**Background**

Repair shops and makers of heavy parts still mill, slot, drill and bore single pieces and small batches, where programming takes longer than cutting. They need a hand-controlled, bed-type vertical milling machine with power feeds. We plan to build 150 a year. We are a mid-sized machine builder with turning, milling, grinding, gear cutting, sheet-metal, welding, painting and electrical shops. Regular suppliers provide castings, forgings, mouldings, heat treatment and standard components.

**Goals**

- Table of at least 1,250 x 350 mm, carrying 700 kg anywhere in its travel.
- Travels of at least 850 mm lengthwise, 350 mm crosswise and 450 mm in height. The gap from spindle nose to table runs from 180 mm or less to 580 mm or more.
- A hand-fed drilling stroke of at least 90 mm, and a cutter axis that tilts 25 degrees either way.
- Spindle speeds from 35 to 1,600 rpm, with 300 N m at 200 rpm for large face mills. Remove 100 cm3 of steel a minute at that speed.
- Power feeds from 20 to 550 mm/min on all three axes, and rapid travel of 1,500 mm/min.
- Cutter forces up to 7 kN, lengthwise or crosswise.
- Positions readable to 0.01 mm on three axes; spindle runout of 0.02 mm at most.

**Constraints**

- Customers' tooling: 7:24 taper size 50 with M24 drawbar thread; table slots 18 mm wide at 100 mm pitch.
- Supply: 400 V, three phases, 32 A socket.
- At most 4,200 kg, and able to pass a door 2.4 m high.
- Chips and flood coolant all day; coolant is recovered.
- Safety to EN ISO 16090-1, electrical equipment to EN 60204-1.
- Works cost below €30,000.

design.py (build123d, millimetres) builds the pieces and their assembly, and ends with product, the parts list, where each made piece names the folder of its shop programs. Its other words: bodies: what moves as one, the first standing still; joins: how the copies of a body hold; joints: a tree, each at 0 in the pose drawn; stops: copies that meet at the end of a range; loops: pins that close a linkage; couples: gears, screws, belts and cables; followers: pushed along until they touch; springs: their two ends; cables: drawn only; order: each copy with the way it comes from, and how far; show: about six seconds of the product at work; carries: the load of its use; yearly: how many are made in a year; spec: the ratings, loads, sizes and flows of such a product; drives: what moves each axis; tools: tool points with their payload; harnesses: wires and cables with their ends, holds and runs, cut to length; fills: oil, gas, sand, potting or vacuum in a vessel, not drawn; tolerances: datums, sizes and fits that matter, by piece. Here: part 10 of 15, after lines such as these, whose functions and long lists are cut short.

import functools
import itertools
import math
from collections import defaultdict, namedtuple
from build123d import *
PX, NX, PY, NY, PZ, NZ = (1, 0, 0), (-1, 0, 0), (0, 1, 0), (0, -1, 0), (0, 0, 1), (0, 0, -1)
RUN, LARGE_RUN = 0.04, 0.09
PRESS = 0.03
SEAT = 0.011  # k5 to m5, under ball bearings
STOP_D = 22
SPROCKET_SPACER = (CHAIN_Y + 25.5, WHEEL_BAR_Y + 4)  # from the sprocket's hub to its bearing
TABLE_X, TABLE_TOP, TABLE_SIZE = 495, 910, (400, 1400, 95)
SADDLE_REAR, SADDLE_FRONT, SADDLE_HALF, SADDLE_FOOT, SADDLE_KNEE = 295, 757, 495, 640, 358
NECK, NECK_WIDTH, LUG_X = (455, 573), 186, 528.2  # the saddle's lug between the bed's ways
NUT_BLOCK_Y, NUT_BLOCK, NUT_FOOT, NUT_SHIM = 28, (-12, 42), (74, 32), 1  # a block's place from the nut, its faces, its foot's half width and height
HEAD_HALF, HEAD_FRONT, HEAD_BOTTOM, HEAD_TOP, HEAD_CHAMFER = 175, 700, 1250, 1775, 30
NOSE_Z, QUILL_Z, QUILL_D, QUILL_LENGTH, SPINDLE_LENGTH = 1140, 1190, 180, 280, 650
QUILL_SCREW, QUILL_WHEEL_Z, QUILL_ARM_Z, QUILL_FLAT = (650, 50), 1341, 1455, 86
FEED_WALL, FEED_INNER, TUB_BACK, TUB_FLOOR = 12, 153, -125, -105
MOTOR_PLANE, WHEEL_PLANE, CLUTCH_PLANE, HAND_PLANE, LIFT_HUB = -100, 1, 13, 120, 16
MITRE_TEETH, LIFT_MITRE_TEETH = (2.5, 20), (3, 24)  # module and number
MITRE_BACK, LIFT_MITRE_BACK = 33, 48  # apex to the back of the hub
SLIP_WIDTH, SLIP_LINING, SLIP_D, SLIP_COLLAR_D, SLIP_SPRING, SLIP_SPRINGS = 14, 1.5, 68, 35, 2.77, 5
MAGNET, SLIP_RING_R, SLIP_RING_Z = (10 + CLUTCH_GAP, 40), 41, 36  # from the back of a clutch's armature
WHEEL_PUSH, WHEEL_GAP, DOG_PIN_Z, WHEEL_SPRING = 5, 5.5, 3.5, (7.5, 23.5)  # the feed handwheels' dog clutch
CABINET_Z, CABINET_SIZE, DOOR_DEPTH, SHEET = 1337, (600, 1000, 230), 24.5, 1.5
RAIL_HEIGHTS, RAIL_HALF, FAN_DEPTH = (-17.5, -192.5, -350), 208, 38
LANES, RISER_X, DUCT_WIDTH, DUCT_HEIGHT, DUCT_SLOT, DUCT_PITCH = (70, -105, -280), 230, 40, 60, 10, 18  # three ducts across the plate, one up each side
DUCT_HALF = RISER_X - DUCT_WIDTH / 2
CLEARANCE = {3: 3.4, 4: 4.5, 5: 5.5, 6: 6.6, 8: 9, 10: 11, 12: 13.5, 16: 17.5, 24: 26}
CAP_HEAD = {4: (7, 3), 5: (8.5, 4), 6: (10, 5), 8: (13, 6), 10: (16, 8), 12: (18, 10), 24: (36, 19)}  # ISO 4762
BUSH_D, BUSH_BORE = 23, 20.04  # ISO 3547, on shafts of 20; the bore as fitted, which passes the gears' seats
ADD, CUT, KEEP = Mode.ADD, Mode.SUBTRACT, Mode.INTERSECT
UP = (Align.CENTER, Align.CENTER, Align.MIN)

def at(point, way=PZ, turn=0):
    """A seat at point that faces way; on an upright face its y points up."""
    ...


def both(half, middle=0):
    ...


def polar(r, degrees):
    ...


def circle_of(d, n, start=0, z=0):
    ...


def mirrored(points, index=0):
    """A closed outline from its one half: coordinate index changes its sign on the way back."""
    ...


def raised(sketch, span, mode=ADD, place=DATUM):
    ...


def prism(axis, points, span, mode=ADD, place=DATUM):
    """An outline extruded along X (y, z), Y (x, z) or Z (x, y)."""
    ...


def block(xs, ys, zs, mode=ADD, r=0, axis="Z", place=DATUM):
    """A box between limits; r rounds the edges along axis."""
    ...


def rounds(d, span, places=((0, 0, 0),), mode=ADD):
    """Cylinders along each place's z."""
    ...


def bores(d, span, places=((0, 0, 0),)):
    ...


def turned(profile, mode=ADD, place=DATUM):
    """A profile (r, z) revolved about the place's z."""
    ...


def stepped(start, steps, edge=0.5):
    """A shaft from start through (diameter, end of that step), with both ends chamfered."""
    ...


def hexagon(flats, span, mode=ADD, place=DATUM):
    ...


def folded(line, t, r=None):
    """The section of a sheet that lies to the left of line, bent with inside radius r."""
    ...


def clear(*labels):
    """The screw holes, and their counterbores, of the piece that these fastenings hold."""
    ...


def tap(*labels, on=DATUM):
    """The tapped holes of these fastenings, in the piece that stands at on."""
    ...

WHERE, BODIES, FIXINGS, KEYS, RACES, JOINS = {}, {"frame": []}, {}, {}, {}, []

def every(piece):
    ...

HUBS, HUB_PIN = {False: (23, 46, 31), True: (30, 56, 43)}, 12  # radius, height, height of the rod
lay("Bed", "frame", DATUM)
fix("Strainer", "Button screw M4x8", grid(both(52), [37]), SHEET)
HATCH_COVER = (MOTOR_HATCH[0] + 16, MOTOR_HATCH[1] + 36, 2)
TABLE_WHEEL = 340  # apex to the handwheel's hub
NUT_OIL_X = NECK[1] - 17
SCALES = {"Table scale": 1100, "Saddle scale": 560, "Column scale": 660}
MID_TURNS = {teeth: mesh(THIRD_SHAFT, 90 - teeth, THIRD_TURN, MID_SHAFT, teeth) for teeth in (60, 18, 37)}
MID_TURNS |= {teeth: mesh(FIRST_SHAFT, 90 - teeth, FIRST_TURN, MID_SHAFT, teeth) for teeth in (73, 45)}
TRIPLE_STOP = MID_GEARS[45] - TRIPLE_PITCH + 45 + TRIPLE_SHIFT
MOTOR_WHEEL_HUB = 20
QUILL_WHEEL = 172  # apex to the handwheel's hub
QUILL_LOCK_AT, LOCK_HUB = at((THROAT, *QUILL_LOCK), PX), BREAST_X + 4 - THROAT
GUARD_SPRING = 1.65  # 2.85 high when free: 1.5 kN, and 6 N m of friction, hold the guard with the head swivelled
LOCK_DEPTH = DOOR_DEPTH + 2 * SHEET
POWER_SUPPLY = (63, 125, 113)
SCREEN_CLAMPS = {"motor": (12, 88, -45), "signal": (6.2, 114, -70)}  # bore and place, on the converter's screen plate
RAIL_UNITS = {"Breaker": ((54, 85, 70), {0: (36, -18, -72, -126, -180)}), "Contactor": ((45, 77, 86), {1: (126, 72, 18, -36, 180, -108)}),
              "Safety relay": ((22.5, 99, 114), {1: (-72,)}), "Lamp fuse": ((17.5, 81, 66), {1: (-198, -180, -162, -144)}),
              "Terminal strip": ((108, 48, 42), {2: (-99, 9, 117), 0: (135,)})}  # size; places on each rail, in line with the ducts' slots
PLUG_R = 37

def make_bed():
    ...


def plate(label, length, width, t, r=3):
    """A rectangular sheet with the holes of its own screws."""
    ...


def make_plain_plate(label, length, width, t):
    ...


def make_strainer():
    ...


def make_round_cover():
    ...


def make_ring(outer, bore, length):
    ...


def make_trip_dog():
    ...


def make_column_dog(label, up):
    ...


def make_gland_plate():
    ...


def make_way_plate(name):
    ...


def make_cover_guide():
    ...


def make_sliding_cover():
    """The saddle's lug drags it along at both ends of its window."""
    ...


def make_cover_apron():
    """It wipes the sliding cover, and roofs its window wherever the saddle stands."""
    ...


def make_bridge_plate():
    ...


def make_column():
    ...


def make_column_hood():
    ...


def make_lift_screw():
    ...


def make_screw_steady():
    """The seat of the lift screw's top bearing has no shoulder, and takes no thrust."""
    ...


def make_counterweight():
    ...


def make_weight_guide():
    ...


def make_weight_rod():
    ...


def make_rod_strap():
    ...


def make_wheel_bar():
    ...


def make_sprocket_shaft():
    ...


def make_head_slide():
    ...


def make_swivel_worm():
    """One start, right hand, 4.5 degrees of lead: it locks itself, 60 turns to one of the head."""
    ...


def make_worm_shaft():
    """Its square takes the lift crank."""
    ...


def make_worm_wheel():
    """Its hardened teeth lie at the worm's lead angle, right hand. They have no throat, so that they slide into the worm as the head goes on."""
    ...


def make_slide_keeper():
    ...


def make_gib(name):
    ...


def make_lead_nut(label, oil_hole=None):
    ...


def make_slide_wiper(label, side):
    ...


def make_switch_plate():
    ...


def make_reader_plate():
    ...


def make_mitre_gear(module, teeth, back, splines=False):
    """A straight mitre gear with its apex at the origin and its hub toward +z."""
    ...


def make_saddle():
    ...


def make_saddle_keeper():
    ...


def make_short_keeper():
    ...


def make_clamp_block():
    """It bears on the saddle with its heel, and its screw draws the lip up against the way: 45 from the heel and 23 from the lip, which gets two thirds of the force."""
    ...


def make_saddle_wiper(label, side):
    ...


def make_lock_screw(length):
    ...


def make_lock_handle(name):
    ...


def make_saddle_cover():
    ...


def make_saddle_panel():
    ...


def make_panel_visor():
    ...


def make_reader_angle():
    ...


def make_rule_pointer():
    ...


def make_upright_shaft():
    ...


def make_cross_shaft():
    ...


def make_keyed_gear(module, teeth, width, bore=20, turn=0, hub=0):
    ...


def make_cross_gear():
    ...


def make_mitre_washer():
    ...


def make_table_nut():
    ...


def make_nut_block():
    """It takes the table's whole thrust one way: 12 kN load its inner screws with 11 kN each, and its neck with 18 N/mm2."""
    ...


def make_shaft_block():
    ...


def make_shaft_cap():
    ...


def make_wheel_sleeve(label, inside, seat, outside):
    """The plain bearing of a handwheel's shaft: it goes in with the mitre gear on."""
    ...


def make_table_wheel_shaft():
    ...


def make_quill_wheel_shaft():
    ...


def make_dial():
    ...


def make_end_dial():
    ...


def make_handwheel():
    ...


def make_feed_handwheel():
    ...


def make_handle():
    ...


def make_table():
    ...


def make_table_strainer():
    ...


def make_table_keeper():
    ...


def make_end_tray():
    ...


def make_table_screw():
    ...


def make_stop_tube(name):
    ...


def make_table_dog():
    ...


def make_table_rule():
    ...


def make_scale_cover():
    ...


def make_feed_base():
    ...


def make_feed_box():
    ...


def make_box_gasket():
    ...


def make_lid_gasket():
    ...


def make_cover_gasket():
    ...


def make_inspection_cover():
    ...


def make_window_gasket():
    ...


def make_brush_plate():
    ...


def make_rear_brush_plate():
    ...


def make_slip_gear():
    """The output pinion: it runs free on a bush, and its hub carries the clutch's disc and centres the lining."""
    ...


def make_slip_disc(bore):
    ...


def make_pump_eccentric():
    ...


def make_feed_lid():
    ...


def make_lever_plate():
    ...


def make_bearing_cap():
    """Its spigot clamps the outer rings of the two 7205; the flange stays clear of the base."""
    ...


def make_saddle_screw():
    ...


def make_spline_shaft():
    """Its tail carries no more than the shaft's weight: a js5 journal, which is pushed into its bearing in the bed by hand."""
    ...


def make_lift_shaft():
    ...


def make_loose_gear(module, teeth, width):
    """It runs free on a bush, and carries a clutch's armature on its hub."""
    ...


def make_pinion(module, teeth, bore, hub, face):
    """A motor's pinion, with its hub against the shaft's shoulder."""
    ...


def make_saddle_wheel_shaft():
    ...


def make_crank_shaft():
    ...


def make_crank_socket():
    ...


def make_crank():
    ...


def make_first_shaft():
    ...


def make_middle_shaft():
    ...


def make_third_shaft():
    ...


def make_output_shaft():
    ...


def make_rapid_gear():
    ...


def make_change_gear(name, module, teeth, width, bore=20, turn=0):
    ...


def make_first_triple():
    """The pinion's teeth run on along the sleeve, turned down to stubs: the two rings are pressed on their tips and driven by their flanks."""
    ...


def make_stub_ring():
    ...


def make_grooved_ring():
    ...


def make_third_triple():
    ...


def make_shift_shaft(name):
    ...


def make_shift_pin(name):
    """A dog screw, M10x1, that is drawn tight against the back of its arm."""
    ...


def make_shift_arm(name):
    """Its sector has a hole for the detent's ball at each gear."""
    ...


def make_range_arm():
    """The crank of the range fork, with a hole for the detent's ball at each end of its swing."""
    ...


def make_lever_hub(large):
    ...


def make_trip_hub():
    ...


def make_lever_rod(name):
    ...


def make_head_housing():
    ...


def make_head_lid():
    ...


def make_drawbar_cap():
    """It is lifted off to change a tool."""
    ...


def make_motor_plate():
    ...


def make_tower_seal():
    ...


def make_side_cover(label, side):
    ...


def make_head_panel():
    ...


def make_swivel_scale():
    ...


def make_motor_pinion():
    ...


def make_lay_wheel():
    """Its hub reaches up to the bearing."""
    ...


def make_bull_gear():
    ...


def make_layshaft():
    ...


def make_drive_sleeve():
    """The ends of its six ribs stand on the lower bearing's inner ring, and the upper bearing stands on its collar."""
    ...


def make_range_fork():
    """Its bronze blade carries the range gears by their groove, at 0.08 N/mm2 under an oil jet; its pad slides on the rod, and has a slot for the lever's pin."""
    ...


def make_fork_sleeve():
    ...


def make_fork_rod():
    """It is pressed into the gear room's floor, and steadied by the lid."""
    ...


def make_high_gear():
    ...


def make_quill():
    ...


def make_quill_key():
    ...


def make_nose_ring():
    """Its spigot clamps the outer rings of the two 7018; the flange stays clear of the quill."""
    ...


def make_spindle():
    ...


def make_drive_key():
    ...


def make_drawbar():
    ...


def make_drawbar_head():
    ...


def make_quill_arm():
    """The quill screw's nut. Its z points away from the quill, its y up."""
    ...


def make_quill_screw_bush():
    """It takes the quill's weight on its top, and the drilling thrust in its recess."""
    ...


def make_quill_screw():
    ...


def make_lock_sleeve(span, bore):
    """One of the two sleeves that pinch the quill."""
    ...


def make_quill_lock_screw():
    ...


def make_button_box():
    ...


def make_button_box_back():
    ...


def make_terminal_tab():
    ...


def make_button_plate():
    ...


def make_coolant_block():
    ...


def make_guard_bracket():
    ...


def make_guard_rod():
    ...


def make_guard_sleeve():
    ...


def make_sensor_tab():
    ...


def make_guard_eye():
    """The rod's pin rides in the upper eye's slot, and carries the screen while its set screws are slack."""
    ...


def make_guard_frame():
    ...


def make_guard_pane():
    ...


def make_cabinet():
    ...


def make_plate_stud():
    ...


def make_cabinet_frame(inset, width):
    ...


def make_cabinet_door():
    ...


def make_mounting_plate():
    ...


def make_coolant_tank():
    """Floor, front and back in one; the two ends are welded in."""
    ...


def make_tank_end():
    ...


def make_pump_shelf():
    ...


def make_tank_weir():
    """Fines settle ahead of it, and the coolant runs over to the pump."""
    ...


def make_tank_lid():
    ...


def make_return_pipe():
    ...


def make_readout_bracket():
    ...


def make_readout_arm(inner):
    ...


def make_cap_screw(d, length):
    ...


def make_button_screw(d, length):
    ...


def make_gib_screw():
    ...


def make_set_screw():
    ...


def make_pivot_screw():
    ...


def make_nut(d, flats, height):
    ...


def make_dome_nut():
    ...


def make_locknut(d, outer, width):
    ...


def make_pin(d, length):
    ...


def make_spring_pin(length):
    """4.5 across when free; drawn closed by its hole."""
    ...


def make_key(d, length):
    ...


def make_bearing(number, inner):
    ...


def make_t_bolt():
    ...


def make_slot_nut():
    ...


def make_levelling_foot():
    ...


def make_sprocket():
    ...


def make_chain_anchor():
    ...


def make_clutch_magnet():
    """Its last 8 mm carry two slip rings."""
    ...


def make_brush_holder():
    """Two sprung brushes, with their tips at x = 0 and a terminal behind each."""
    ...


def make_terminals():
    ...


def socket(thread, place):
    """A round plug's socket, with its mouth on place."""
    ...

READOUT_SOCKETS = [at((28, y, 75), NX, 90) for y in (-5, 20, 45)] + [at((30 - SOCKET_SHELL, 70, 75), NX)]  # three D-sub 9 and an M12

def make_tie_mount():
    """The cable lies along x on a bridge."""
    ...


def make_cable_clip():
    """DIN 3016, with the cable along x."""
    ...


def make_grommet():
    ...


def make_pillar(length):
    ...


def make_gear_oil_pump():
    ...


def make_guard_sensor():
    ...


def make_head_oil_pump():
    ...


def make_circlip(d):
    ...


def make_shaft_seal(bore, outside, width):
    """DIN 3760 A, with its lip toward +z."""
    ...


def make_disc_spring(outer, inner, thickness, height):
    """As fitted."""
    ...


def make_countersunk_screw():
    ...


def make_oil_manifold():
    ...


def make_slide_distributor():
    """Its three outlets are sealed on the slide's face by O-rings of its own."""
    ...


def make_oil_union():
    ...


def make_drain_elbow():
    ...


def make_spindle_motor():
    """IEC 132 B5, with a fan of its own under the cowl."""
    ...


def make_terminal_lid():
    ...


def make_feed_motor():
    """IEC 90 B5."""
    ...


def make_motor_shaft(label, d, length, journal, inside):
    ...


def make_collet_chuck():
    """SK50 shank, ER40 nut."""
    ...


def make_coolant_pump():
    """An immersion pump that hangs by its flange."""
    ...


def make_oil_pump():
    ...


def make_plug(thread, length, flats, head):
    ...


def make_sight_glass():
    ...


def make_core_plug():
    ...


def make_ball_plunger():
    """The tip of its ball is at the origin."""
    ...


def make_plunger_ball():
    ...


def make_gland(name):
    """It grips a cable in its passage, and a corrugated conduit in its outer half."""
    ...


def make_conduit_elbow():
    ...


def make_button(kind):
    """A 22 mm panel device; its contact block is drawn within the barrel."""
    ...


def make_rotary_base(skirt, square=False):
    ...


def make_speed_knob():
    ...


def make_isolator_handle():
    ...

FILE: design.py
def make_door_lock_spindle():
    with BuildPart() as spindle:
        rounds(12 - RUN, (-LOCK_DEPTH, 6))
        block(both(4), both(1), (3, 6), CUT)
        tap("Door lock cam", on=WHERE["Door lock spindle-1"])
    return spindle.part


def make_door_lock_cam():
    with BuildPart() as cam:
        block((-9, 40), both(9), (0, 3), r=5)
        clear("Door lock cam")
    return cam.part


def make_feed_switch():
    with BuildPart() as switch:
        stepped(-52, [(36, -17), (22, -1)])
        bores(12, (-40, 0))
    return switch.part


def make_feed_switch_shaft():
    with BuildPart() as shaft:
        stepped(-40, [(12 - RUN, 20)])
        bores(4, both(6), [at((0, 0, 2 + HUB_PIN), PY)])
    return shaft.part


def make_lever_knob():
    with BuildPart() as knob:
        turned([(5, 0), (9.5, 0), (13.5, 42, 5), (0, 45), (0, 20), (5, 20)])
    return knob.part


def make_limit_switch():
    with BuildPart() as switch:
        block(both(22), both(23), (0, 31), r=4)
        block(both(17), both(12), (31, 34), r=3)
        rounds(16, (22, 31), [at((0, 0, 10), PX)])
        bores(8, (15, 31), [at((0, 0, 10), PX)])
        rounds(20, (22, 46), [at((0, 0, 18), NX)])
        clear("Limit switch")
    return switch.part


def make_saddle_switch():
    with BuildPart() as switch:
        block(both(30), both(13), (0, 38), r=3)
        rounds(14, (13, 20), [at((0, 0, 30), NY)])
        bores(8, (-1, 20), [at((0, 0, 30), NY)])
        rounds(16, (13, 25), [at((0, 0, 24), PY)])  # its conduit leaves outward, and so passes over the bed's glands
        clear("Saddle switch")
    return switch.part


def make_plunger():
    with BuildPart() as plunger:
        turned([(0, 0), (4 - RUN / 2, 0, 1.5), (4 - RUN / 2, 30), (0, 30)])
    return plunger.part


def make_guard_switch():
    with BuildPart() as switch:
        block(both(26), both(17), (0, 27), r=3)
        rounds(12, (26, 40), [at((0, 10, 14), PX)])
        bores(8, (20, 40), [at((0, 10, 14), PX)])
        clear("Guard switch")
    return switch.part


def make_hose_clip():
    with BuildPart() as clip:
        prism("Y", folded([(-8, 0), (13, 0), (13, 17), (31, 17), (31, 2)], SHEET, 4), both(7))
        clear("Hose clip")
    return clip.part


SCALE_SLOT = 3  # one end of a scale is fixed, and the other lies in a slot with this much play


def make_scale(name):
    half, screws = SCALES[name] / 2, FIXINGS[name]
    with BuildPart() as scale_bar:
        prism("X", [(-17, 0), (17, 0), (17, 17), (12, 22), (-17, 22)], both(half))
        block(both(half - 22), (-17, 0), (9, 13), CUT)
        clear(name)
        for width, span in ((CLEARANCE[screws.d], (-screws.grip, 0)), (CAP_HEAD[screws.d][0] + 1, (0, screws.sunk))):
            with BuildSketch() as slot:
                SlotCenterToCenter(SCALE_SLOT, width)
            raised(slot.sketch, span, CUT, screws.seats[1])
    return scale_bar.part


def make_reader(name):
    with BuildPart() as reader:
        block(both(35), both(9), (0, 22), r=2)
        block(both(15), (9, 24), (9.2, 12.8))
        clear(name)
    return reader.part


def make_speed_display():
    with BuildPart() as display:
        block(both(36), both(57), (0, 8), r=3)
        block(both(32.8), both(53.8), (-30, 0))
        prism("Y", mirrored([(33.5, -3), (32.8, -9)]), both(15))
        block(both(28), (25, 48), (7, 8), CUT, r=2)
        for y in (-38, -6):
            block(both(30), both(12, y), (8, 8.6), r=2)
    return display.part


def make_readout():
    with BuildPart() as readout:
        block((-25, 70), both(60), (0, 8), r=6)
        block((30, 80), both(124), (4, 212), r=8, axis="X")
        block((78, 80), both(113), (16, 200), CUT, r=4, axis="X")
        block((77, 78), (-105, 70), (85, 192), CUT)
        with Locations(*[(78, y, z) for y in range(-96, 97, 24) for z in (28, 46, 64)], *[(78, 94, z) for z in range(96, 187, 18)]):
            Box(3, 18, 13)
        tap("Outer readout arm", on=WHERE["Readout-1"])
        for place in READOUT_SOCKETS[:3]:
            block(both(9), both(4.5), (-3, 0), r=2, place=place)
        socket(12, READOUT_SOCKETS[3])
    return readout.part


def make_work_lamp():
    cap = Vector(-5, -52, 225)
    head = Location(Plane(cap, x_dir=(0.944, 0, 0.330), z_dir=(0.28, -0.53, -0.80)))
    with BuildPart() as lamp:
        block(both(32), both(31), (0, 22), r=4)
        block(both(16), (-14, 20), (22, 105), r=8, axis="X")
        prism("X", [(12, 85), (-8, 80), (-45, 175), (-22, 185)], both(12))
        turned([(0, -6), (36, -6), (38, -10), (50, -8, 5), (52, 25), (0, 25)], place=head)
        prism("Z", [polar(50, 22.5 + 45 * k) for k in range(8)], (25, 125), place=head)
        with Locations(*[head * Rot(0, 0, 22.5 + 45 * k) * Pos(49, 0, 73) for k in range(8)]):
            Box(8, 5, 96)
        prism("Z", [polar(55, 22.5 + 45 * k) for k in range(8)], (120, 133), place=head)
        bores(84, (129, 133), [head])
        prism("X", folded([(45, 15), (88, 35), (88, 110), (45, 128)], 8), both(8), place=head)  # its grip
        clear("Work lamp")
    return lamp.part


def make_hose_tail():
    with BuildPart() as tail:
        stepped(-11, [(16.66, 0), (13, 42)])
        hexagon(22, (0, 9))
        bores(9, (-11, 42))
    return tail.part


def make_coolant_cock():
    with BuildPart() as cock:
        stepped(-11, [(16.66, 0), (22, 30), (28, 62), (22, 76)])
        hexagon(24, (0, 12))
        hexagon(24, (64, 76))
        rounds(16, (0, 20), [at((0, 0, 46), PY)])
        bores(9, (-11, 76))
        bores(16.66, (64, 76))
        bores(12, (-8, 20), [at((0, 0, 46), PY)])
    return cock.part


def make_cock_handle():
    with BuildPart() as handle:
        rounds(12 - RUN, (-8, 26))
        prism("Y", folded([(-8, 22), (14, 22), (22, 30), (52, 30)], 3), both(7))
        bores(9, both(6), [at((0, 0, 0), PX)])
    return handle.part


def make_coolant_nozzle():
    """A jointed hose of ball segments, bent toward the cutter."""
    line = Edge.make_spline([Vector(p) for p in [(10, 0, 0), (55, 0, -35), (66, 32, -127), (49, 32, -162), (40, 32, -192), (51, 34, -217), (74, 41, -231)]],
                            tangents=[Vector(PX), Vector(0.75, 0.6, -0.2)])
    joints = [line.position_at(k / 16) for k in range(17)]
    with BuildPart() as nozzle:
        rounds(16.66, (-11, 0), [at((0, 0, 0), PX)])
        hexagon(22, (0, 12), place=at((0, 0, 0), PX))
        bores(7, (-11, 12), [at((0, 0, 0), PX)])
        for a, b in zip(joints, joints[1:]):
            step = (b - a).length
            turned([(5, -3), (9, -3), (13, 2), (13, 7), (8, step), (3, step)], place=at(a, tuple(b - a)))
        turned([(5, -3), (9, -3), (11, 3), (4, 24), (2.5, 24)], place=at(joints[-1], tuple(line.tangent_at(1))))
    return nozzle.part


def make_vent():
    with BuildPart() as vent:
        block(both(78), both(76), (0, 4), r=5)
        block(both(60), both(58), (0, 4), CUT)
        for y in range(-60, 53, 14):
            prism("X", [(y + 7, 1), (y + 10, 1), (y + 10, 4), (y + 1, 13), (y - 2, 13)], both(74))
        clear("Vent")
    return vent.part


def make_filter_fan():
    """The lower vent, with a fan of size 120 behind it"""
    with BuildPart() as fan:
        block(both(59.5), both(59.5), (-FAN_DEPTH, 0), r=6)
        bores(114, (-FAN_DEPTH, 0))
        rounds(46, (-FAN_DEPTH, -8))
        for angle in (45, 135):
            block(both(60), both(3), (-FAN_DEPTH, 3 - FAN_DEPTH), place=Rot(0, 0, angle))
        for angle in range(0, 360, 72):
            block((18, 53), both(16), both(1), place=Pos(0, 0, -20) * Rot(0, 0, angle) * Rot(35, 0, 0))
        add(make_vent())
    return fan.part


def make_hinge_leaf(door):
    barrel = [at((0, 0, 7), PY)]
    with BuildPart() as leaf:
        block((-25, -7.2) if door else (7.2, 25), both(25), (0, 8), r=3)
        for span in [both(12)] if door else [(-25, -12.1), (12.1, 25)]:
            rounds(13, span, barrel)
            block((-10, 0) if door else (0, 10), span, (1, 8))
        if door:
            bores(6.1, both(12), barrel)
        else:
            rounds(6, both(25), barrel)
        clear("Hinge door leaf" if door else "Hinge leaf")
    return leaf.part


def make_converter():
    with BuildPart() as converter:
        plate("Converter", 150, 290, 4)
        block(both(75), both(126), (4, 170), r=5)
        block(both(36), (10, 110), (170, 174), r=3)
        block((70, 124), (-80, -35), (0, 1.5))  # screen plate
        for d, x, y in SCREEN_CLAMPS.values():
            rounds(d + 2, both(6), [at((x, y, d / 2 + 2), PY)])
            bores(d, both(6), [at((x, y, d / 2 + 2), PY)])
    return converter.part


def make_power_supply():
    width, height, depth = POWER_SUPPLY
    with BuildPart() as supply:
        plate("Power supply", 20, height + 30, 2)
        block(both(width / 2), both(height / 2), (0, depth), r=3)
    return supply.part


def make_transformer():
    with BuildPart() as transformer:
        plate("Transformer", 120, 132, 4)
        block(both(60), both(26), (4, 104))
        block(both(38), both(48), (22, 86), r=12)
        block(both(37), (-60, -44), (4, 40))  # terminals
    return transformer.part


def make_mounting_rail():
    with BuildPart() as rail:
        prism("X", mirrored([(13.5, 0), (13.5, 6.5), (17.5, 6.5), (17.5, 7.5), (12.5, 7.5), (12.5, 1)]), both(RAIL_HALF))  # DIN rail 35 x 7.5
        clear("Mounting rail")
    return rail.part

def make_wiring_duct():
    """The fingers are broken out at three places, for other ducts and thick bundles."""
    side, top, slots = DUCT_WIDTH / 2, DUCT_HEIGHT, int((DUCT_HALF - DUCT_SLOT) // DUCT_PITCH)
    wall = [(0, top), (0, 8), (2.2, 6), (2.2, 3), (1.6, 3), (1.6, 1.5), (3.7, 1.5), (3.7, 6.5), (1.5, 8.5), (1.5, top - 2)]
    with BuildPart() as duct:
        prism("X", mirrored([(side - inset, top - drop) for inset, drop in wall]), both(DUCT_HALF))
        with Locations(*[(k * DUCT_PITCH, 0, 8) for k in range(-slots, slots + 1)]):
            Box(DUCT_SLOT, DUCT_WIDTH, top, align=UP, mode=CUT)
        for lane in LANES:
            block(both(side + 3, lane - LANES[1]), both(side), (2, top), CUT)
        clear("Wiring duct")
    return duct.part


def make_duct_lid():
    rim = [(1.5, 1.5), (1.5, 3.1), (2.1, 3.1), (1.5, 5), (0, 5), (0, 0)]
    with BuildPart() as lid:
        prism("X", mirrored([(DUCT_WIDTH / 2 - inset, DUCT_HEIGHT - drop) for inset, drop in rim]), both(DUCT_HALF))
    return lid.part


def make_braking_resistor():
    with BuildPart() as resistor:
        plate("Braking resistor", 44, 240, 2)
        block(both(25), both(102), (0, 30), r=2, axis="Y")
        for x in range(-18, 19, 6):
            block(both(1.5, x), both(102), (27, 30), CUT)
    return resistor.part


def make_mains_plug():
    with BuildPart() as plug:
        turned([(0, 0), (18, 0), (20, 30), (PLUG_R - 4, 70), (PLUG_R - 4, 118), (PLUG_R, 118), (PLUG_R, 130), (31.7, 130), (31.7, 176), (28.7, 176), (28.7, 130), (0, 130)])
        rounds(6, (130, 172), circle_of(30.3, 5))
    return plug.part


def make_rail_unit(name):
    width, height, depth = RAIL_UNITS[name][0]
    with BuildPart() as unit:
        prism("X", mirrored([(17.6, 0), (17.6, -1), (17, -1), (17.6, -4), (height / 2, -4), (height / 2, 0.7 * depth), (min(22.5, height / 4), 0.7 * depth), (min(22.5, height / 4), depth)]), both(width / 2))
    return unit.part

# ======================================================================== Assembly

def copies(piece, shape):
    return [WHERE[name] * shape for name in every(piece)]


if __name__ == "__main__":
    assembly = Compound(children=[
        *copies("Bed", make_bed()),  # Bed
        *copies("Strainer", make_strainer()),  # Strainer
        *copies("Round cover", make_round_cover()),  # Round cover
        *copies("Bed round cover", make_round_cover()),  # Bed round cover
        *copies("Motor hatch", make_plain_plate("Motor hatch", *HATCH_COVER)),  # Motor hatch
        *copies("Stop sleeve", make_ring(STOP_D, 13, 18)),  # Stop sleeve
        *copies("Trip dog", make_trip_dog()),  # Trip dog
        *copies("Upper dog", make_column_dog("Upper dog", 1)),  # Upper dog
        *copies("Lower dog", make_column_dog("Lower dog", -1)),  # Lower dog
        *copies("Gland plate", make_gland_plate()),  # Gland plate
        *copies("Rear way plate", make_way_plate("Rear way plate")),  # Rear way plate
        *copies("Front way plate", make_way_plate("Front way plate")),  # Front way plate
        *copies("Cover guide", make_cover_guide()),  # Cover guide
        *copies("Sliding cover", make_sliding_cover()),  # Sliding cover
        *copies("Cover apron", make_cover_apron()),  # Cover apron
        *copies("Bridge plate", make_bridge_plate()),  # Bridge plate
        *copies("Column", make_column()),  # Column
        *copies("Column hood", make_column_hood()),  # Column hood
        *copies("Rating plate", make_plain_plate("Rating plate", 198, 94, 1)),  # Rating plate
        *copies("Lift screw", make_lift_screw()),  # Lift screw
        *copies("Flinger", make_ring(72, 35, 8)),  # Flinger
        *copies("Screw steady", make_screw_steady()),  # Screw steady
        *copies("Counterweight", make_counterweight()),  # Counterweight
        *copies("Weight guide", make_weight_guide()),  # Weight guide
        *copies("Weight rod", make_weight_rod()),  # Weight rod
        *copies("Rod strap", make_rod_strap()),  # Rod strap
        *copies("Wheel bar", make_wheel_bar()),  # Wheel bar
        *copies("Sprocket shaft", make_sprocket_shaft()),  # Sprocket shaft
        *copies("Sprocket spacer", make_ring(25, 20.25, SPROCKET_SPACER[1] - SPROCKET_SPACER[0])),  # Sprocket spacer
        *copies("Head slide", make_head_slide()),  # Head slide
        *copies("Swivel worm", make_swivel_worm()),  # Swivel worm
        *copies("Worm shaft", make_worm_shaft()),  # Worm shaft
        *copies("Worm wheel", make_worm_wheel()),  # Worm wheel
        *copies("Slide keeper", make_slide_keeper()),  # Slide keeper
        *copies("Slide gib", make_gib("Slide gib")),  # Slide gib
        *copies("Saddle gib", make_gib("Saddle gib")),  # Saddle gib
        *copies("Table gib", make_gib("Table gib")),  # Table gib
        *copies("Lift nut", make_lead_nut("Lift nut")),  # Lift nut
        *copies("Slide wiper", make_slide_wiper("Slide wiper", 1)),  # Slide wiper
        *copies("Slide wiper left", make_slide_wiper("Slide wiper left", -1)),  # Slide wiper left
        *copies("Switch plate", make_switch_plate()),  # Switch plate
        *copies("Reader plate", make_reader_plate()),  # Reader plate
        *copies("Saddle", make_saddle()),  # Saddle
        *copies("Saddle keeper", make_saddle_keeper()),  # Saddle keeper
        *copies("Short keeper", make_short_keeper()),  # Short keeper
        *copies("Clamp block", make_clamp_block()),  # Clamp block
        *copies("Saddle wiper", make_saddle_wiper("Saddle wiper", 1)),  # Saddle wiper
        *copies("Saddle wiper left", make_saddle_wiper("Saddle wiper left", -1)),  # Saddle wiper left
        *copies("Saddle nut", make_lead_nut("Saddle nut", NUT_OIL_X - NECK[1])),  # Saddle nut
        *copies("Lock screw", make_lock_screw(160)),  # Lock screw
        *copies("Short lock screw", make_lock_screw(50)),  # Short lock screw
        *copies("Lock handle", make_lock_handle("Lock handle")),  # Lock handle
        *copies("Long lock handle", make_lock_handle("Long lock handle")),  # Long lock handle
        *copies("Saddle cover", make_saddle_cover()),  # Saddle cover
        *copies("Saddle panel", make_saddle_panel()),  # Saddle panel
        *copies("Panel visor", make_panel_visor()),  # Panel visor
        *copies("Reader angle", make_reader_angle()),  # Reader angle
        *copies("Rule pointer", make_rule_pointer()),  # Rule pointer
        *copies("Upright shaft", make_upright_shaft()),  # Upright shaft
        *copies("Cross shaft", make_cross_shaft()),  # Cross shaft
        *copies("Cross gear", make_cross_gear()),  # Cross gear
        *copies("Mitre washer", make_mitre_washer()),  # Mitre washer
        *copies("Nut gear", make_keyed_gear(2.5, 30, 24, 52)),  # Nut gear
        *copies("Table nut", make_table_nut()),  # Table nut
        *copies("Nut block", make_nut_block()),  # Nut block
        *copies("Nut shim", make_ring(67.8, 60, NUT_SHIM)),  # Nut shim
        *copies("Shaft block", make_shaft_block()),  # Shaft block
        *copies("Shaft cap", make_shaft_cap()),  # Shaft cap
        *copies("Table wheel sleeve", make_wheel_sleeve("Table wheel sleeve", SADDLE_FRONT - TABLE_X - MITRE_BACK, 110, TABLE_X + TABLE_WHEEL - 32 - SADDLE_FRONT)),  # Table wheel sleeve
        *copies("Table wheel shaft", make_table_wheel_shaft()),  # Table wheel shaft
        *copies("Dial", make_dial()),  # Dial
        *copies("End dial", make_end_dial()),  # End dial
        *copies("Handwheel", make_handwheel()),  # Handwheel
        *copies("Feed handwheel", make_feed_handwheel()),  # Feed handwheel
        *copies("Wheel spring", make_ring(26, 22.4, WHEEL_SPRING[1] - WHEEL_SPRING[0])),  # Wheel spring
        *copies("Handle", make_handle()),  # Handle
        *copies("Table", make_table()),  # Table
        *copies("Table keeper", make_table_keeper()),  # Table keeper
        *copies("End tray", make_end_tray()),  # End tray
        *copies("Table strainer", make_table_strainer()),  # Table strainer
        *copies("Table screw", make_table_screw()),  # Table screw
        *copies("Short stop tube", make_stop_tube("Short stop tube")),  # Short stop tube
        *copies("Long stop tube", make_stop_tube("Long stop tube")),  # Long stop tube
        *copies("Table dog", make_table_dog()),  # Table dog
        *copies("Table rule", make_table_rule()),  # Table rule
        *copies("Scale cover", make_scale_cover()),  # Scale cover
        *copies("Feed base", make_feed_base()),  # Feed base
        *copies("Feed box", make_feed_box()),  # Feed box
        *copies("Feed lid", make_feed_lid()),  # Feed lid
        *copies("Inspection cover", make_inspection_cover()),  # Inspection cover
        *copies("Cover gasket", make_cover_gasket()),  # Cover gasket
        *copies("Box gasket", make_box_gasket()),  # Box gasket
        *copies("Lid gasket", make_lid_gasket()),  # Lid gasket
        *copies("Window gasket", make_window_gasket()),  # Window gasket
        *copies("Brush plate", make_brush_plate()),  # Brush plate
        *copies("Rear brush plate", make_rear_brush_plate()),  # Rear brush plate
        *copies("Slip hub", make_slip_disc(34)),  # Slip hub
        *copies("Slip gear", make_slip_gear()),  # Slip gear
        *copies("Slip lining", make_ring(SLIP_D - 2, 34.3, SLIP_LINING)),  # Slip lining
        *copies("Collar lining", make_ring(SLIP_COLLAR_D, 20.2, SLIP_LINING)),  # Collar lining
        *copies("Slip plate", make_slip_disc(20)),  # Slip plate
        *copies("Motor wheel", make_keyed_gear(1.5, 60, 10, hub=MOTOR_WHEEL_HUB)),  # Motor wheel
        *copies("Pump eccentric", make_pump_eccentric()),  # Pump eccentric
        *copies("Gear spacer", make_ring(23, 20.25, 22)),  # Gear spacer
        *copies("Magnet spacer", make_ring(27, 20.25, WHEEL_PLANE - MOTOR_PLANE - 10 - 2 * MAGNET[1])),  # Magnet spacer
        *copies("Feed chart plate", make_plain_plate("Feed chart plate", 252, 214, 3)),  # Feed chart plate
        *copies("Lever plate", make_lever_plate()),  # Lever plate
        *copies("Bore plug", make_ring(72 + 4 * PRESS, 0, 3)),  # Bore plug
        *copies("Saddle screw", make_saddle_screw()),  # Saddle screw
        *copies("Bearing cap", make_bearing_cap()),  # Bearing cap
        *copies("Spline shaft", make_spline_shaft()),  # Spline shaft
        *copies("Lift shaft", make_lift_shaft()),  # Lift shaft
        *copies("Clutch gear", make_loose_gear(2, 45, 14)),  # Clutch gear
        *copies("Central gear", make_loose_gear(2, 60, 14)),  # Central gear
        *copies("Feed wheel", make_loose_gear(1.5, 72, 10)),  # Feed wheel
        *copies("Rapid gear", make_rapid_gear()),  # Rapid gear
        *copies("Hand gear 24", make_keyed_gear(2, 24, 14, hub=LIFT_HUB)),  # Hand gear 24
        *copies("Hand gear 36", make_keyed_gear(2, 36, 14)),  # Hand gear 36
        *copies("Hand gear 48", make_keyed_gear(2, 48, 14, hub=LIFT_HUB)),  # Hand gear 48
        *copies("Change gear 37", make_change_gear("Change gear 37", 1.5, 37, 10, turn=MID_TURNS[37] - 90)),  # Change gear 37
        *copies("Change gear 45", make_change_gear("Change gear 45", 1.5, 45, 10, turn=MID_TURNS[45] - 90)),  # Change gear 45
        *copies("Change gear 60", make_change_gear("Change gear 60", 1.5, 60, 10, turn=MID_TURNS[60] - 90)),  # Change gear 60
        *copies("Change gear 73", make_change_gear("Change gear 73", 1.5, 73, 10, turn=MID_TURNS[73] - 90)),  # Change gear 73
        *copies("Feed pinion", make_pinion(1.5, 30, 24, 38, (MOTOR_PLANE - TUB_BACK - 1, MOTOR_PLANE - TUB_BACK + 11))),  # Feed pinion
        *copies("Triple stop", make_ring(19, 16 - RUN - PRESS, FEED_INNER - TRIPLE_STOP)),  # Triple stop
        *copies("First shaft", make_first_shaft()),  # First shaft
        *copies("Middle shaft", make_middle_shaft()),  # Middle shaft
        *copies("Third shaft", make_third_shaft()),  # Third shaft
        *copies("Output shaft", make_output_shaft()),  # Output shaft
        *copies("First triple", make_first_triple()),  # First triple
        *copies("Third triple", make_third_triple()),  # Third triple
        *copies("Gear ring 30", make_grooved_ring()),  # Gear ring 30
        *copies("Gear ring 45", make_stub_ring()),  # Gear ring 45
        *copies("Gear ring 53", make_change_gear("Gear ring 53", 1.5, 53, 10, 34)),  # Gear ring 53
        *copies("Gear ring 72", make_change_gear("Gear ring 72", 1.5, 72, 10, 34)),  # Gear ring 72
        *copies("First shift shaft", make_shift_shaft("First")),  # First shift shaft
        *copies("First shift arm", make_shift_arm("First")),  # First shift arm
        *copies("Third shift shaft", make_shift_shaft("Third")),  # Third shift shaft
        *copies("Third shift arm", make_shift_arm("Third")),  # Third shift arm
        *copies("Range shift shaft", make_shift_shaft("Range")),  # Range shift shaft
        *copies("Range shift arm", make_range_arm()),  # Range shift arm
        *copies("Saddle wheel shaft", make_saddle_wheel_shaft()),  # Saddle wheel shaft
        *copies("Crank shaft", make_crank_shaft()),  # Crank shaft
        *copies("Crank socket", make_crank_socket()),  # Crank socket
        *copies("Crank", make_crank()),  # Crank
        *copies("Lever hub", make_lever_hub(False)),  # Lever hub
        *copies("Large lever hub", make_lever_hub(True)),  # Large lever hub
        *copies("Trip hub", make_trip_hub()),  # Trip hub
        *copies("Lever rod", make_lever_rod("Lever rod")),  # Lever rod
        *copies("Long lever rod", make_lever_rod("Long lever rod")),  # Long lever rod
        *copies("Head housing", make_head_housing()),  # Head housing
        *copies("Head lid", make_head_lid()),  # Head lid
        *copies("Drawbar cap", make_drawbar_cap()),  # Drawbar cap
        *copies("Motor plate", make_motor_plate()),  # Motor plate
        *copies("Tower seal", make_tower_seal()),  # Tower seal
        *copies("Left side cover", make_side_cover("Left side cover", 1)),  # Left side cover
        *copies("Right side cover", make_side_cover("Right side cover", -1)),  # Right side cover
        *copies("Name plate", make_plain_plate("Name plate", 198, 132, SHEET)),  # Name plate
        *copies("Head panel", make_head_panel()),  # Head panel
        *copies("Swivel scale", make_swivel_scale()),  # Swivel scale
        *copies("Motor pinion", make_motor_pinion()),  # Motor pinion
        *copies("Layshaft", make_layshaft()),  # Layshaft
        *copies("Lay wheel", make_lay_wheel()),  # Lay wheel
        *copies("Drive sleeve", make_drive_sleeve()),  # Drive sleeve
        *copies("High gear", make_high_gear()),  # High gear
        *copies("Bull gear", make_bull_gear()),  # Bull gear
        *copies("Quill", make_quill()),  # Quill
        *copies("Quill key", make_quill_key()),  # Quill key
        *copies("Nose ring", make_nose_ring()),  # Nose ring
        *copies("Spindle", make_spindle()),  # Spindle
        *copies("Drive key", make_drive_key()),  # Drive key
        *copies("Drawbar", make_drawbar()),  # Drawbar
        *copies("Drawbar head", make_drawbar_head()),  # Drawbar head
        *copies("First shift pin", make_shift_pin("First")),  # First shift pin
        *copies("Third shift pin", make_shift_pin("Third")),  # Third shift pin
        *copies("Range shift pin", make_shift_pin("Range")),  # Range shift pin
        *copies("Range fork", make_range_fork()),  # Range fork
        *copies("Fork sleeve", make_fork_sleeve()),  # Fork sleeve
        *copies("Fork rod", make_fork_rod()),  # Fork rod
        *copies("Mitre gear", make_mitre_gear(*MITRE_TEETH, MITRE_BACK)),  # Mitre gear
        *copies("Splined mitre gear", make_mitre_gear(*MITRE_TEETH, MITRE_BACK, splines=True)),  # Splined mitre gear
        *copies("Lift mitre gear", make_mitre_gear(*LIFT_MITRE_TEETH, LIFT_MITRE_BACK)),  # Lift mitre gear
        *copies("Quill arm", make_quill_arm()),  # Quill arm
        *copies("Quill screw", make_quill_screw()),  # Quill screw
        *copies("Quill screw bush", make_quill_screw_bush()),  # Quill screw bush
        *copies("Thrust washer", make_ring(30, 9, 5)),  # Thrust washer
        *copies("Quill wheel sleeve", make_wheel_sleeve("Quill wheel sleeve", HEAD_HALF + 3 - QUILL_SCREW[1] - MITRE_BACK, 80, QUILL_SCREW[1] + QUILL_WHEEL - 32 - HEAD_HALF - 3)),  # Quill wheel sleeve
        *copies("Quill wheel shaft", make_quill_wheel_shaft()),  # Quill wheel shaft
        *copies("Rear lock sleeve", make_lock_sleeve((-45, -3), 16)),  # Rear lock sleeve
        *copies("Front lock sleeve", make_lock_sleeve((3, LOCK_HUB), 16.5)),  # Front lock sleeve
        *copies("Quill lock screw", make_quill_lock_screw()),  # Quill lock screw
        *copies("Button box", make_button_box()),  # Button box
        *copies("Button box back", make_button_box_back()),  # Button box back
        *copies("Terminal tab", make_terminal_tab()),  # Terminal tab
        *copies("Button plate", make_button_plate()),  # Button plate
        *copies("Coolant block", make_coolant_block()),  # Coolant block
        *copies("Guard bracket", make_guard_bracket()),  # Guard bracket
        *copies("Guard rod", make_guard_rod()),  # Guard rod
        *copies("Guard sleeve", make_guard_sleeve()),  # Guard sleeve
        *copies("Sensor tab", make_sensor_tab()),  # Sensor tab
        *copies("Guard eye", make_guard_eye()),  # Guard eye
        *copies("Guard frame", make_guard_frame()),  # Guard frame
        *copies("Guard pane", make_guard_pane()),  # Guard pane
        *copies("Cabinet", make_cabinet()),  # Cabinet
        *copies("Cabinet rim", make_cabinet_frame(0, 22)),  # Cabinet rim
        *copies("Door seal", make_cabinet_frame(0, 14)),  # Door seal
        *copies("Cabinet door", make_cabinet_door()),  # Cabinet door
        *copies("Plate stud", make_plate_stud()),  # Plate stud
        *copies("Earth stud", make_ring(16, 8, 15)),  # Earth stud
        *copies("Mounting plate", make_mounting_plate()),  # Mounting plate
        *copies("Coolant tank", make_coolant_tank()),  # Coolant tank
        *copies("Tank end", make_tank_end()),  # Tank end
        *copies("Pump shelf", make_pump_shelf()),  # Pump shelf
        *copies("Tank weir", make_tank_weir()),  # Tank weir
        *copies("Tank lid", make_tank_lid()),  # Tank lid
        *copies("Return pipe", make_return_pipe()),  # Return pipe
        *copies("Drain boss", make_ring(30, 16, 12)),  # Drain boss
        *copies("Readout bracket", make_readout_bracket()),  # Readout bracket
        *copies("Inner readout arm", make_readout_arm(True)),  # Inner readout arm
        *copies("Outer readout arm", make_readout_arm(False)),  # Outer readout arm
        *copies("Spindle motor", make_spindle_motor()),  # Spindle motor
        *copies("Spindle motor shaft", make_motor_shaft("Spindle motor shaft", 38, 80, 45, 60)),  # Spindle motor shaft
        *copies("Feed motor", make_feed_motor()),  # Feed motor
        *copies("Feed motor shaft", make_motor_shaft("Feed motor shaft", 24, 50, 30, 40)),  # Feed motor shaft
        *copies("Clutch armature", make_ring(82, 35, 10)),  # Clutch armature
        *copies("Clutch magnet", make_clutch_magnet()),  # Clutch magnet
        *copies("Shaft bush", make_ring(BUSH_D + PRESS, BUSH_BORE, 20)),  # Shaft bush
        *copies("Upright bush", make_ring(BUSH_D + PRESS, BUSH_BORE, 25)),  # Upright bush
        *copies("Brush holder", make_brush_holder()),  # Brush holder
        *copies("Box terminals", make_terminals()),  # Box terminals
        *copies("Pillar M6x70", make_pillar(70)),  # Pillar M6x70
        *copies("Pillar M6x60", make_pillar(60)),  # Pillar M6x60
        *copies("Gear oil pump", make_gear_oil_pump()),  # Gear oil pump
        *copies("Pump plunger", make_plunger()),  # Pump plunger
        *copies("Circlip 20", make_circlip(20)),  # Circlip 20
        *copies("Circlip 32", make_circlip(32)),  # Circlip 32
        *copies("Circlip 70", make_circlip(70)),  # Circlip 70
        *copies("Shaft seal 20x35x6", make_shaft_seal(20, 35, 6)),  # Shaft seal 20x35x6
        *copies("Quill wiper", make_shaft_seal(QUILL_D, QUILL_D + 12, 7)),  # Quill wiper
        *copies("Shaft seal 25x40x5", make_shaft_seal(25, 40, 5)),  # Shaft seal 25x40x5
        *copies("Shaft seal 32x45x7", make_shaft_seal(32, 45, 7)),  # Shaft seal 32x45x7
        *copies("Shaft seal 35x62x7", make_shaft_seal(35, 62, 7)),  # Shaft seal 35x62x7
        *copies("Shaft seal 70x100x10", make_shaft_seal(70, 100, 10)),  # Shaft seal 70x100x10
        *copies("Disc spring", make_disc_spring(40, 20.4, 2.25, SLIP_SPRING)),  # Disc spring
        *copies("Guard disc spring", make_disc_spring(50, 25.4, 1.25, GUARD_SPRING)),  # Guard disc spring
        *copies("Slip nut", make_locknut(20, 32, 7)),  # Slip nut
        *copies("Shim 20x28", make_ring(28, 20.1, 1)),  # Shim 20x28
        *copies("Shim 15x22", make_ring(22, 15.1, 1.5)),  # Shim 15x22
        *copies("Oil manifold", make_oil_manifold()),  # Oil manifold
        *copies("Oil union", make_oil_union()),  # Oil union
        *copies("Slide distributor", make_slide_distributor()),  # Slide distributor
        *copies("Drain elbow", make_drain_elbow()),  # Drain elbow
        *copies("Sprocket", make_sprocket()),  # Sprocket
        *copies("Chain anchor", make_chain_anchor()),  # Chain anchor
        *copies("Levelling foot", make_levelling_foot()),  # Levelling foot
        *copies("Collet chuck", make_collet_chuck()),  # Collet chuck
        *copies("Coolant pump", make_coolant_pump()),  # Coolant pump
        *copies("Oil pump", make_oil_pump()),  # Oil pump
        *copies("Oil plug", make_plug(16, 10, 19, 8)),  # Oil plug
        *copies("Head oil pump", make_head_oil_pump()),  # Head oil pump
        *copies("Oil nipple", make_plug(10, 8, 12, 5)),  # Oil nipple
        *copies("Sight glass", make_sight_glass()),  # Sight glass
        *copies("Core plug", make_core_plug()),  # Core plug
        *copies("Ball plunger", make_ball_plunger()),  # Ball plunger
        *copies("Plunger ball", make_plunger_ball()),  # Plunger ball
        *copies("Lever knob", make_lever_knob()),  # Lever knob
        *copies("Feed switch", make_feed_switch()),  # Feed switch
        *copies("Feed switch shaft", make_feed_switch_shaft()),  # Feed switch shaft
        *copies("Limit switch", make_limit_switch()),  # Limit switch
        *copies("Saddle switch", make_saddle_switch()),  # Saddle switch
        *copies("Limit plunger", make_plunger()),  # Limit plunger
        *copies("Saddle plunger", make_plunger()),  # Saddle plunger
        *copies("Guard switch", make_guard_switch()),  # Guard switch
        *copies("Guard plunger", make_plunger()),  # Guard plunger
        *copies("Guard sensor", make_guard_sensor()),  # Guard sensor
        *copies("Push button", make_button("push")),  # Push button
        *copies("Selector switch", make_button("selector")),  # Selector switch
        *copies("Emergency stop", make_button("stop")),  # Emergency stop
        *copies("Speed dial", make_rotary_base(72)),  # Speed dial
        *copies("Speed knob", make_speed_knob()),  # Speed knob
        *copies("Isolator", make_rotary_base(66, square=True)),  # Isolator
        *copies("Isolator handle", make_isolator_handle()),  # Isolator handle
        *copies("Door lock", make_rotary_base(30)),  # Door lock
        *copies("Door lock spindle", make_door_lock_spindle()),  # Door lock spindle
        *copies("Door lock cam", make_door_lock_cam()),  # Door lock cam
        *copies("Speed display", make_speed_display()),  # Speed display
        *copies("Readout", make_readout()),  # Readout
        *copies("Table scale", make_scale("Table scale")),  # Table scale
        *copies("Table reader", make_reader("Table reader")),  # Table reader
        *copies("Saddle scale", make_scale("Saddle scale")),  # Saddle scale
        *copies("Saddle reader", make_reader("Saddle reader")),  # Saddle reader
        *copies("Column scale", make_scale("Column scale")),  # Column scale
        *copies("Column reader", make_reader("Column reader")),  # Column reader
        *copies("Work lamp", make_work_lamp()),  # Work lamp
        *copies("Hose clip", make_hose_clip()),  # Hose clip
        *copies("Hose tail", make_hose_tail()),  # Hose tail
        *copies("Coolant cock", make_coolant_cock()),  # Coolant cock
        *copies("Cock handle", make_cock_handle()),  # Cock handle
        *copies("Coolant nozzle", make_coolant_nozzle()),  # Coolant nozzle
        *copies("Vent", make_vent()),  # Vent
        *copies("Filter fan", make_filter_fan()),  # Filter fan
        *copies("Hinge leaf", make_hinge_leaf(False)),  # Hinge leaf
        *copies("Hinge door leaf", make_hinge_leaf(True)),  # Hinge door leaf
        *copies("Converter", make_converter()),  # Converter
        *copies("Braking resistor", make_braking_resistor()),  # Braking resistor
        *copies("Transformer", make_transformer()),  # Transformer
        *copies("Mounting rail", make_mounting_rail()),  # Mounting rail
        *copies("Mains plug", make_mains_plug()),  # Mains plug
        *copies("Wiring duct", make_wiring_duct()),  # Wiring duct
        *copies("Duct lid", make_duct_lid()),  # Duct lid
        *copies("Breaker", make_rail_unit("Breaker")),  # Breaker
        *copies("Lamp fuse", make_rail_unit("Lamp fuse")),  # Lamp fuse
        *copies("Power supply", make_power_supply()),  # Power supply
        *copies("Contactor", make_rail_unit("Contactor")),  # Contactor
        *copies("Safety relay", make_rail_unit("Safety relay")),  # Safety relay
        *copies("Terminal strip", make_rail_unit("Terminal strip")),  # Terminal strip
        *copies("Terminal lid", make_terminal_lid()),  # Terminal lid
        *copies("Conduit elbow", make_conduit_elbow()),  # Conduit elbow
        *copies("Tie mount", make_tie_mount()),  # Tie mount
        *copies("Cord grip M32", make_gland("Cord grip M32")),  # Cord grip M32
        *copies("Gland M16", make_gland("Gland M16")),  # Gland M16

        *copies("Conduit gland M16", make_gland("Conduit gland M16")),  # Conduit gland M16
        *copies("Gland M32", make_gland("Gland M32")),  # Gland M32
        *copies("Trunk gland M32", make_gland("Trunk gland M32")),  # Trunk gland M32
        *copies("Cable grommet", make_grommet()),  # Cable grommet
        *copies("Cable clip", make_cable_clip()),  # Cable clip
        *copies("Ring nut M32", make_nut(32, 38, 5)),  # Ring nut M32
        *copies("Ring nut M22", make_nut(22, 27, 5)),  # Ring nut M22
        *copies("Ring nut M16", make_nut(16, 20, 5)),  # Ring nut M16
        *copies("Locknut KMK5", make_locknut(25, 38, 9)),  # Locknut KMK5
        *copies("Locknut KMK6", make_locknut(30, 45, 9)),  # Locknut KMK6
        *copies("Locknut KMK18", make_locknut(90, 120, 16)),  # Locknut KMK18
        *copies("T-bolt M16", make_t_bolt()),  # T-bolt M16
        *copies("Slot nut M6", make_slot_nut()),  # Slot nut M6
        *copies("Gib screw M8x40", make_gib_screw()),  # Gib screw M8x40
        *copies("Pivot screw", make_pivot_screw()),  # Pivot screw
        *copies("Friction washer", make_ring(32, 16.3, 5)),  # Friction washer
        *copies("Set screw M6x8", make_set_screw()),  # Set screw M6x8
        *copies("Nut M4", make_nut(4, 7, 3.2)),  # Nut M4
        *copies("Nut M16", make_nut(16, 24, 14.8)),  # Nut M16
        *copies("Nut M20", make_nut(20, 30, 18)),  # Nut M20
        *copies("Dome nut M12", make_dome_nut()),  # Dome nut M12
        *copies("Washer M12", make_ring(24, 13, 2.5)),  # Washer M12
        *copies("Washer M16", make_ring(30, 17, 3)),  # Washer M16
        *copies("Toothed washer", make_ring(15, 8.4, 0.8)),  # Toothed washer
        *copies("Washer M24", make_ring(44, 25, 4)),  # Washer M24
        *copies("Dowel 16x80", make_pin(16, 80)),  # Dowel 16x80
        *copies("Dowel 12x40", make_pin(12, 40)),  # Dowel 12x40
        *copies("Dowel 8x30", make_pin(8, 30)),  # Dowel 8x30
        *copies("Dog pin", make_pin(6, 36)),  # Dog pin
        *copies("Arm pin", make_spring_pin(20)),  # Arm pin
        *copies("Countersunk screw M5x16", make_countersunk_screw()),  # Countersunk screw M5x16
        *copies("Pin 4x40", make_spring_pin(40)),  # Pin 4x40
        *copies("Quill pointer", make_pin(6, 45)),  # Quill pointer
        *copies("Guard stop pin", make_pin(5, 16)),  # Guard stop pin
        *copies("Stop pin", make_pin(6 + SEAT, 20)),  # Stop pin
        *copies("Bearing 6002 inner", make_bearing("6002", True)),  # Bearing 6002 inner
        *copies("Bearing 6002 outer", make_bearing("6002", False)),  # Bearing 6002 outer
        *copies("Bearing 6004 inner", make_bearing("6004", True)),  # Bearing 6004 inner
        *copies("Bearing 6004 outer", make_bearing("6004", False)),  # Bearing 6004 outer
        *copies("Bearing 6005 inner", make_bearing("6005", True)),  # Bearing 6005 inner
        *copies("Bearing 6005 outer", make_bearing("6005", False)),  # Bearing 6005 outer
        *copies("Bearing 6014 inner", make_bearing("6014", True)),  # Bearing 6014 inner
        *copies("Bearing 6014 outer", make_bearing("6014", False)),  # Bearing 6014 outer
        *copies("Bearing 6201 inner", make_bearing("6201", True)),  # Bearing 6201 inner
        *copies("Bearing 6201 outer", make_bearing("6201", False)),  # Bearing 6201 outer
        *copies("Bearing 6206 inner", make_bearing("6206", True)),  # Bearing 6206 inner
        *copies("Bearing 6206 outer", make_bearing("6206", False)),  # Bearing 6206 outer
        *copies("Bearing 7018 inner", make_bearing("7018", True)),  # Bearing 7018 inner
        *copies("Bearing 7018 outer", make_bearing("7018", False)),  # Bearing 7018 outer
        *copies("Bearing 7205 inner", make_bearing("7205", True)),  # Bearing 7205 inner
        *copies("Bearing 7205 outer", make_bearing("7205", False)),  # Bearing 7205 outer
        *copies("Bearing 30206 inner", make_bearing("30206", True)),  # Bearing 30206 inner
        *copies("Bearing 30206 outer", make_bearing("30206", False)),  # Bearing 30206 outer
        *copies("Bearing 32909 inner", make_bearing("32909", True)),  # Bearing 32909 inner
        *copies("Bearing 32909 outer", make_bearing("32909", False)),  # Bearing 32909 outer
        *copies("Key 6x10", make_key(20, 10)),  # Key 6x10
        *copies("Key 6x14", make_key(20, 14)),  # Key 6x14
        *copies("Key 6x20", make_key(20, 20)),  # Key 6x20
        *copies("Key 6x25", make_key(20, 25)),  # Key 6x25
        *copies("Key 5x12", make_key(34, 12)),  # Key 5x12
        *copies("Key 8x25", make_key(24, 25)),  # Key 8x25
        *copies("Key 10x28", make_key(38, 28)),  # Key 10x28
        *copies("Button screw M4x8", make_button_screw(4, 8)),  # Button screw M4x8
        *copies("Button screw M4x12", make_button_screw(4, 12)),  # Button screw M4x12
        *copies("Button screw M5x10", make_button_screw(5, 10)),  # Button screw M5x10
        *copies("Button screw M5x16", make_button_screw(5, 16)),  # Button screw M5x16
        *copies("Cap screw M4x35", make_cap_screw(4, 35)),  # Cap screw M4x35
        *copies("Cap screw M5x12", make_cap_screw(5, 12)),  # Cap screw M5x12
        *copies("Cap screw M5x20", make_cap_screw(5, 20)),  # Cap screw M5x20
        *copies("Cap screw M6x16", make_cap_screw(6, 16)),  # Cap screw M6x16
        *copies("Cap screw M8x12", make_cap_screw(8, 12)),  # Cap screw M8x12
        *copies("Cap screw M8x20", make_cap_screw(8, 20)),  # Cap screw M8x20
        *copies("Cap screw M8x25", make_cap_screw(8, 25)),  # Cap screw M8x25
        *copies("Cap screw M8x30", make_cap_screw(8, 30)),  # Cap screw M8x30
        *copies("Cap screw M10x25", make_cap_screw(10, 25)),  # Cap screw M10x25
        *copies("Cap screw M10x30", make_cap_screw(10, 30)),  # Cap screw M10x30
        *copies("Cap screw M10x45", make_cap_screw(10, 45)),  # Cap screw M10x45
        *copies("Cap screw M12x35", make_cap_screw(12, 35)),  # Cap screw M12x35
        *copies("Cap screw M24x90", make_cap_screw(24, 90)),  # Cap screw M24x90
    ])


# ======================================================================== Pieces, materials and threads

WAY_IRON, IRON, STEEL, MILD, FREE_STEEL = "cast iron GJL-300", "cast iron", "steel C45", "mild steel S235", "free-cutting steel 11SMnPb30"
GEAR_STEEL, SHEET_STEEL, BRONZE, WIPER = "case-hardening steel 16MnCr5", "steel DC01", "bronze CuSn12", "acetal (POM)"
ALU_SHEET, ALU_BAR = "aluminium 5052-H32", "aluminium 6061-T6"
CREAM, BLUE, BLACK, BRIGHT, CHROME, ALU, PLASTIC = "#dcd8c6 paint", "#0c58a6 paint", "blackened steel", "steel", "chrome", "aluminium", "black plastic"
PAPER = "card"  # oil-proof gasket paper
SPINDLE_MOTOR = "motor IEC 132M B5 400 V 7.5 kW 1440 rpm with separate fan"
FEED_DRIVE = "motor IEC 90L B5 400 V 1.1 kW 935 rpm"
CLUTCH = "electromagnetic multi-plate clutch 24 V 16 W, 50 N m: magnet with two slip rings, and armature"
GEAR_PUMP, DETENT = "cam-driven spring plunger oil pump, bore 8, with strainer and valves", "spring ball plunger M10x23"
FEED_SWITCH = "rotary cam switch 24 V, three positions with detent"
POT, ISOLATOR, DOOR_LOCK = "speed potentiometer 10k with dial", "isolator switch 400 V 32 A, with shrouded N and earth terminals", "quarter-turn lock"
SLIDE_SWITCH, SADDLE_SWITCH = "spring plunger limit switch 24 V 3 A", "spring side-plunger limit switch 24 V 3 A"
GUARD_SWITCH = "spring plunger interlock switch 24 V 3 A"
HINGE, COCK = "cabinet hinge 50 x 50", "plug cock G3/8"
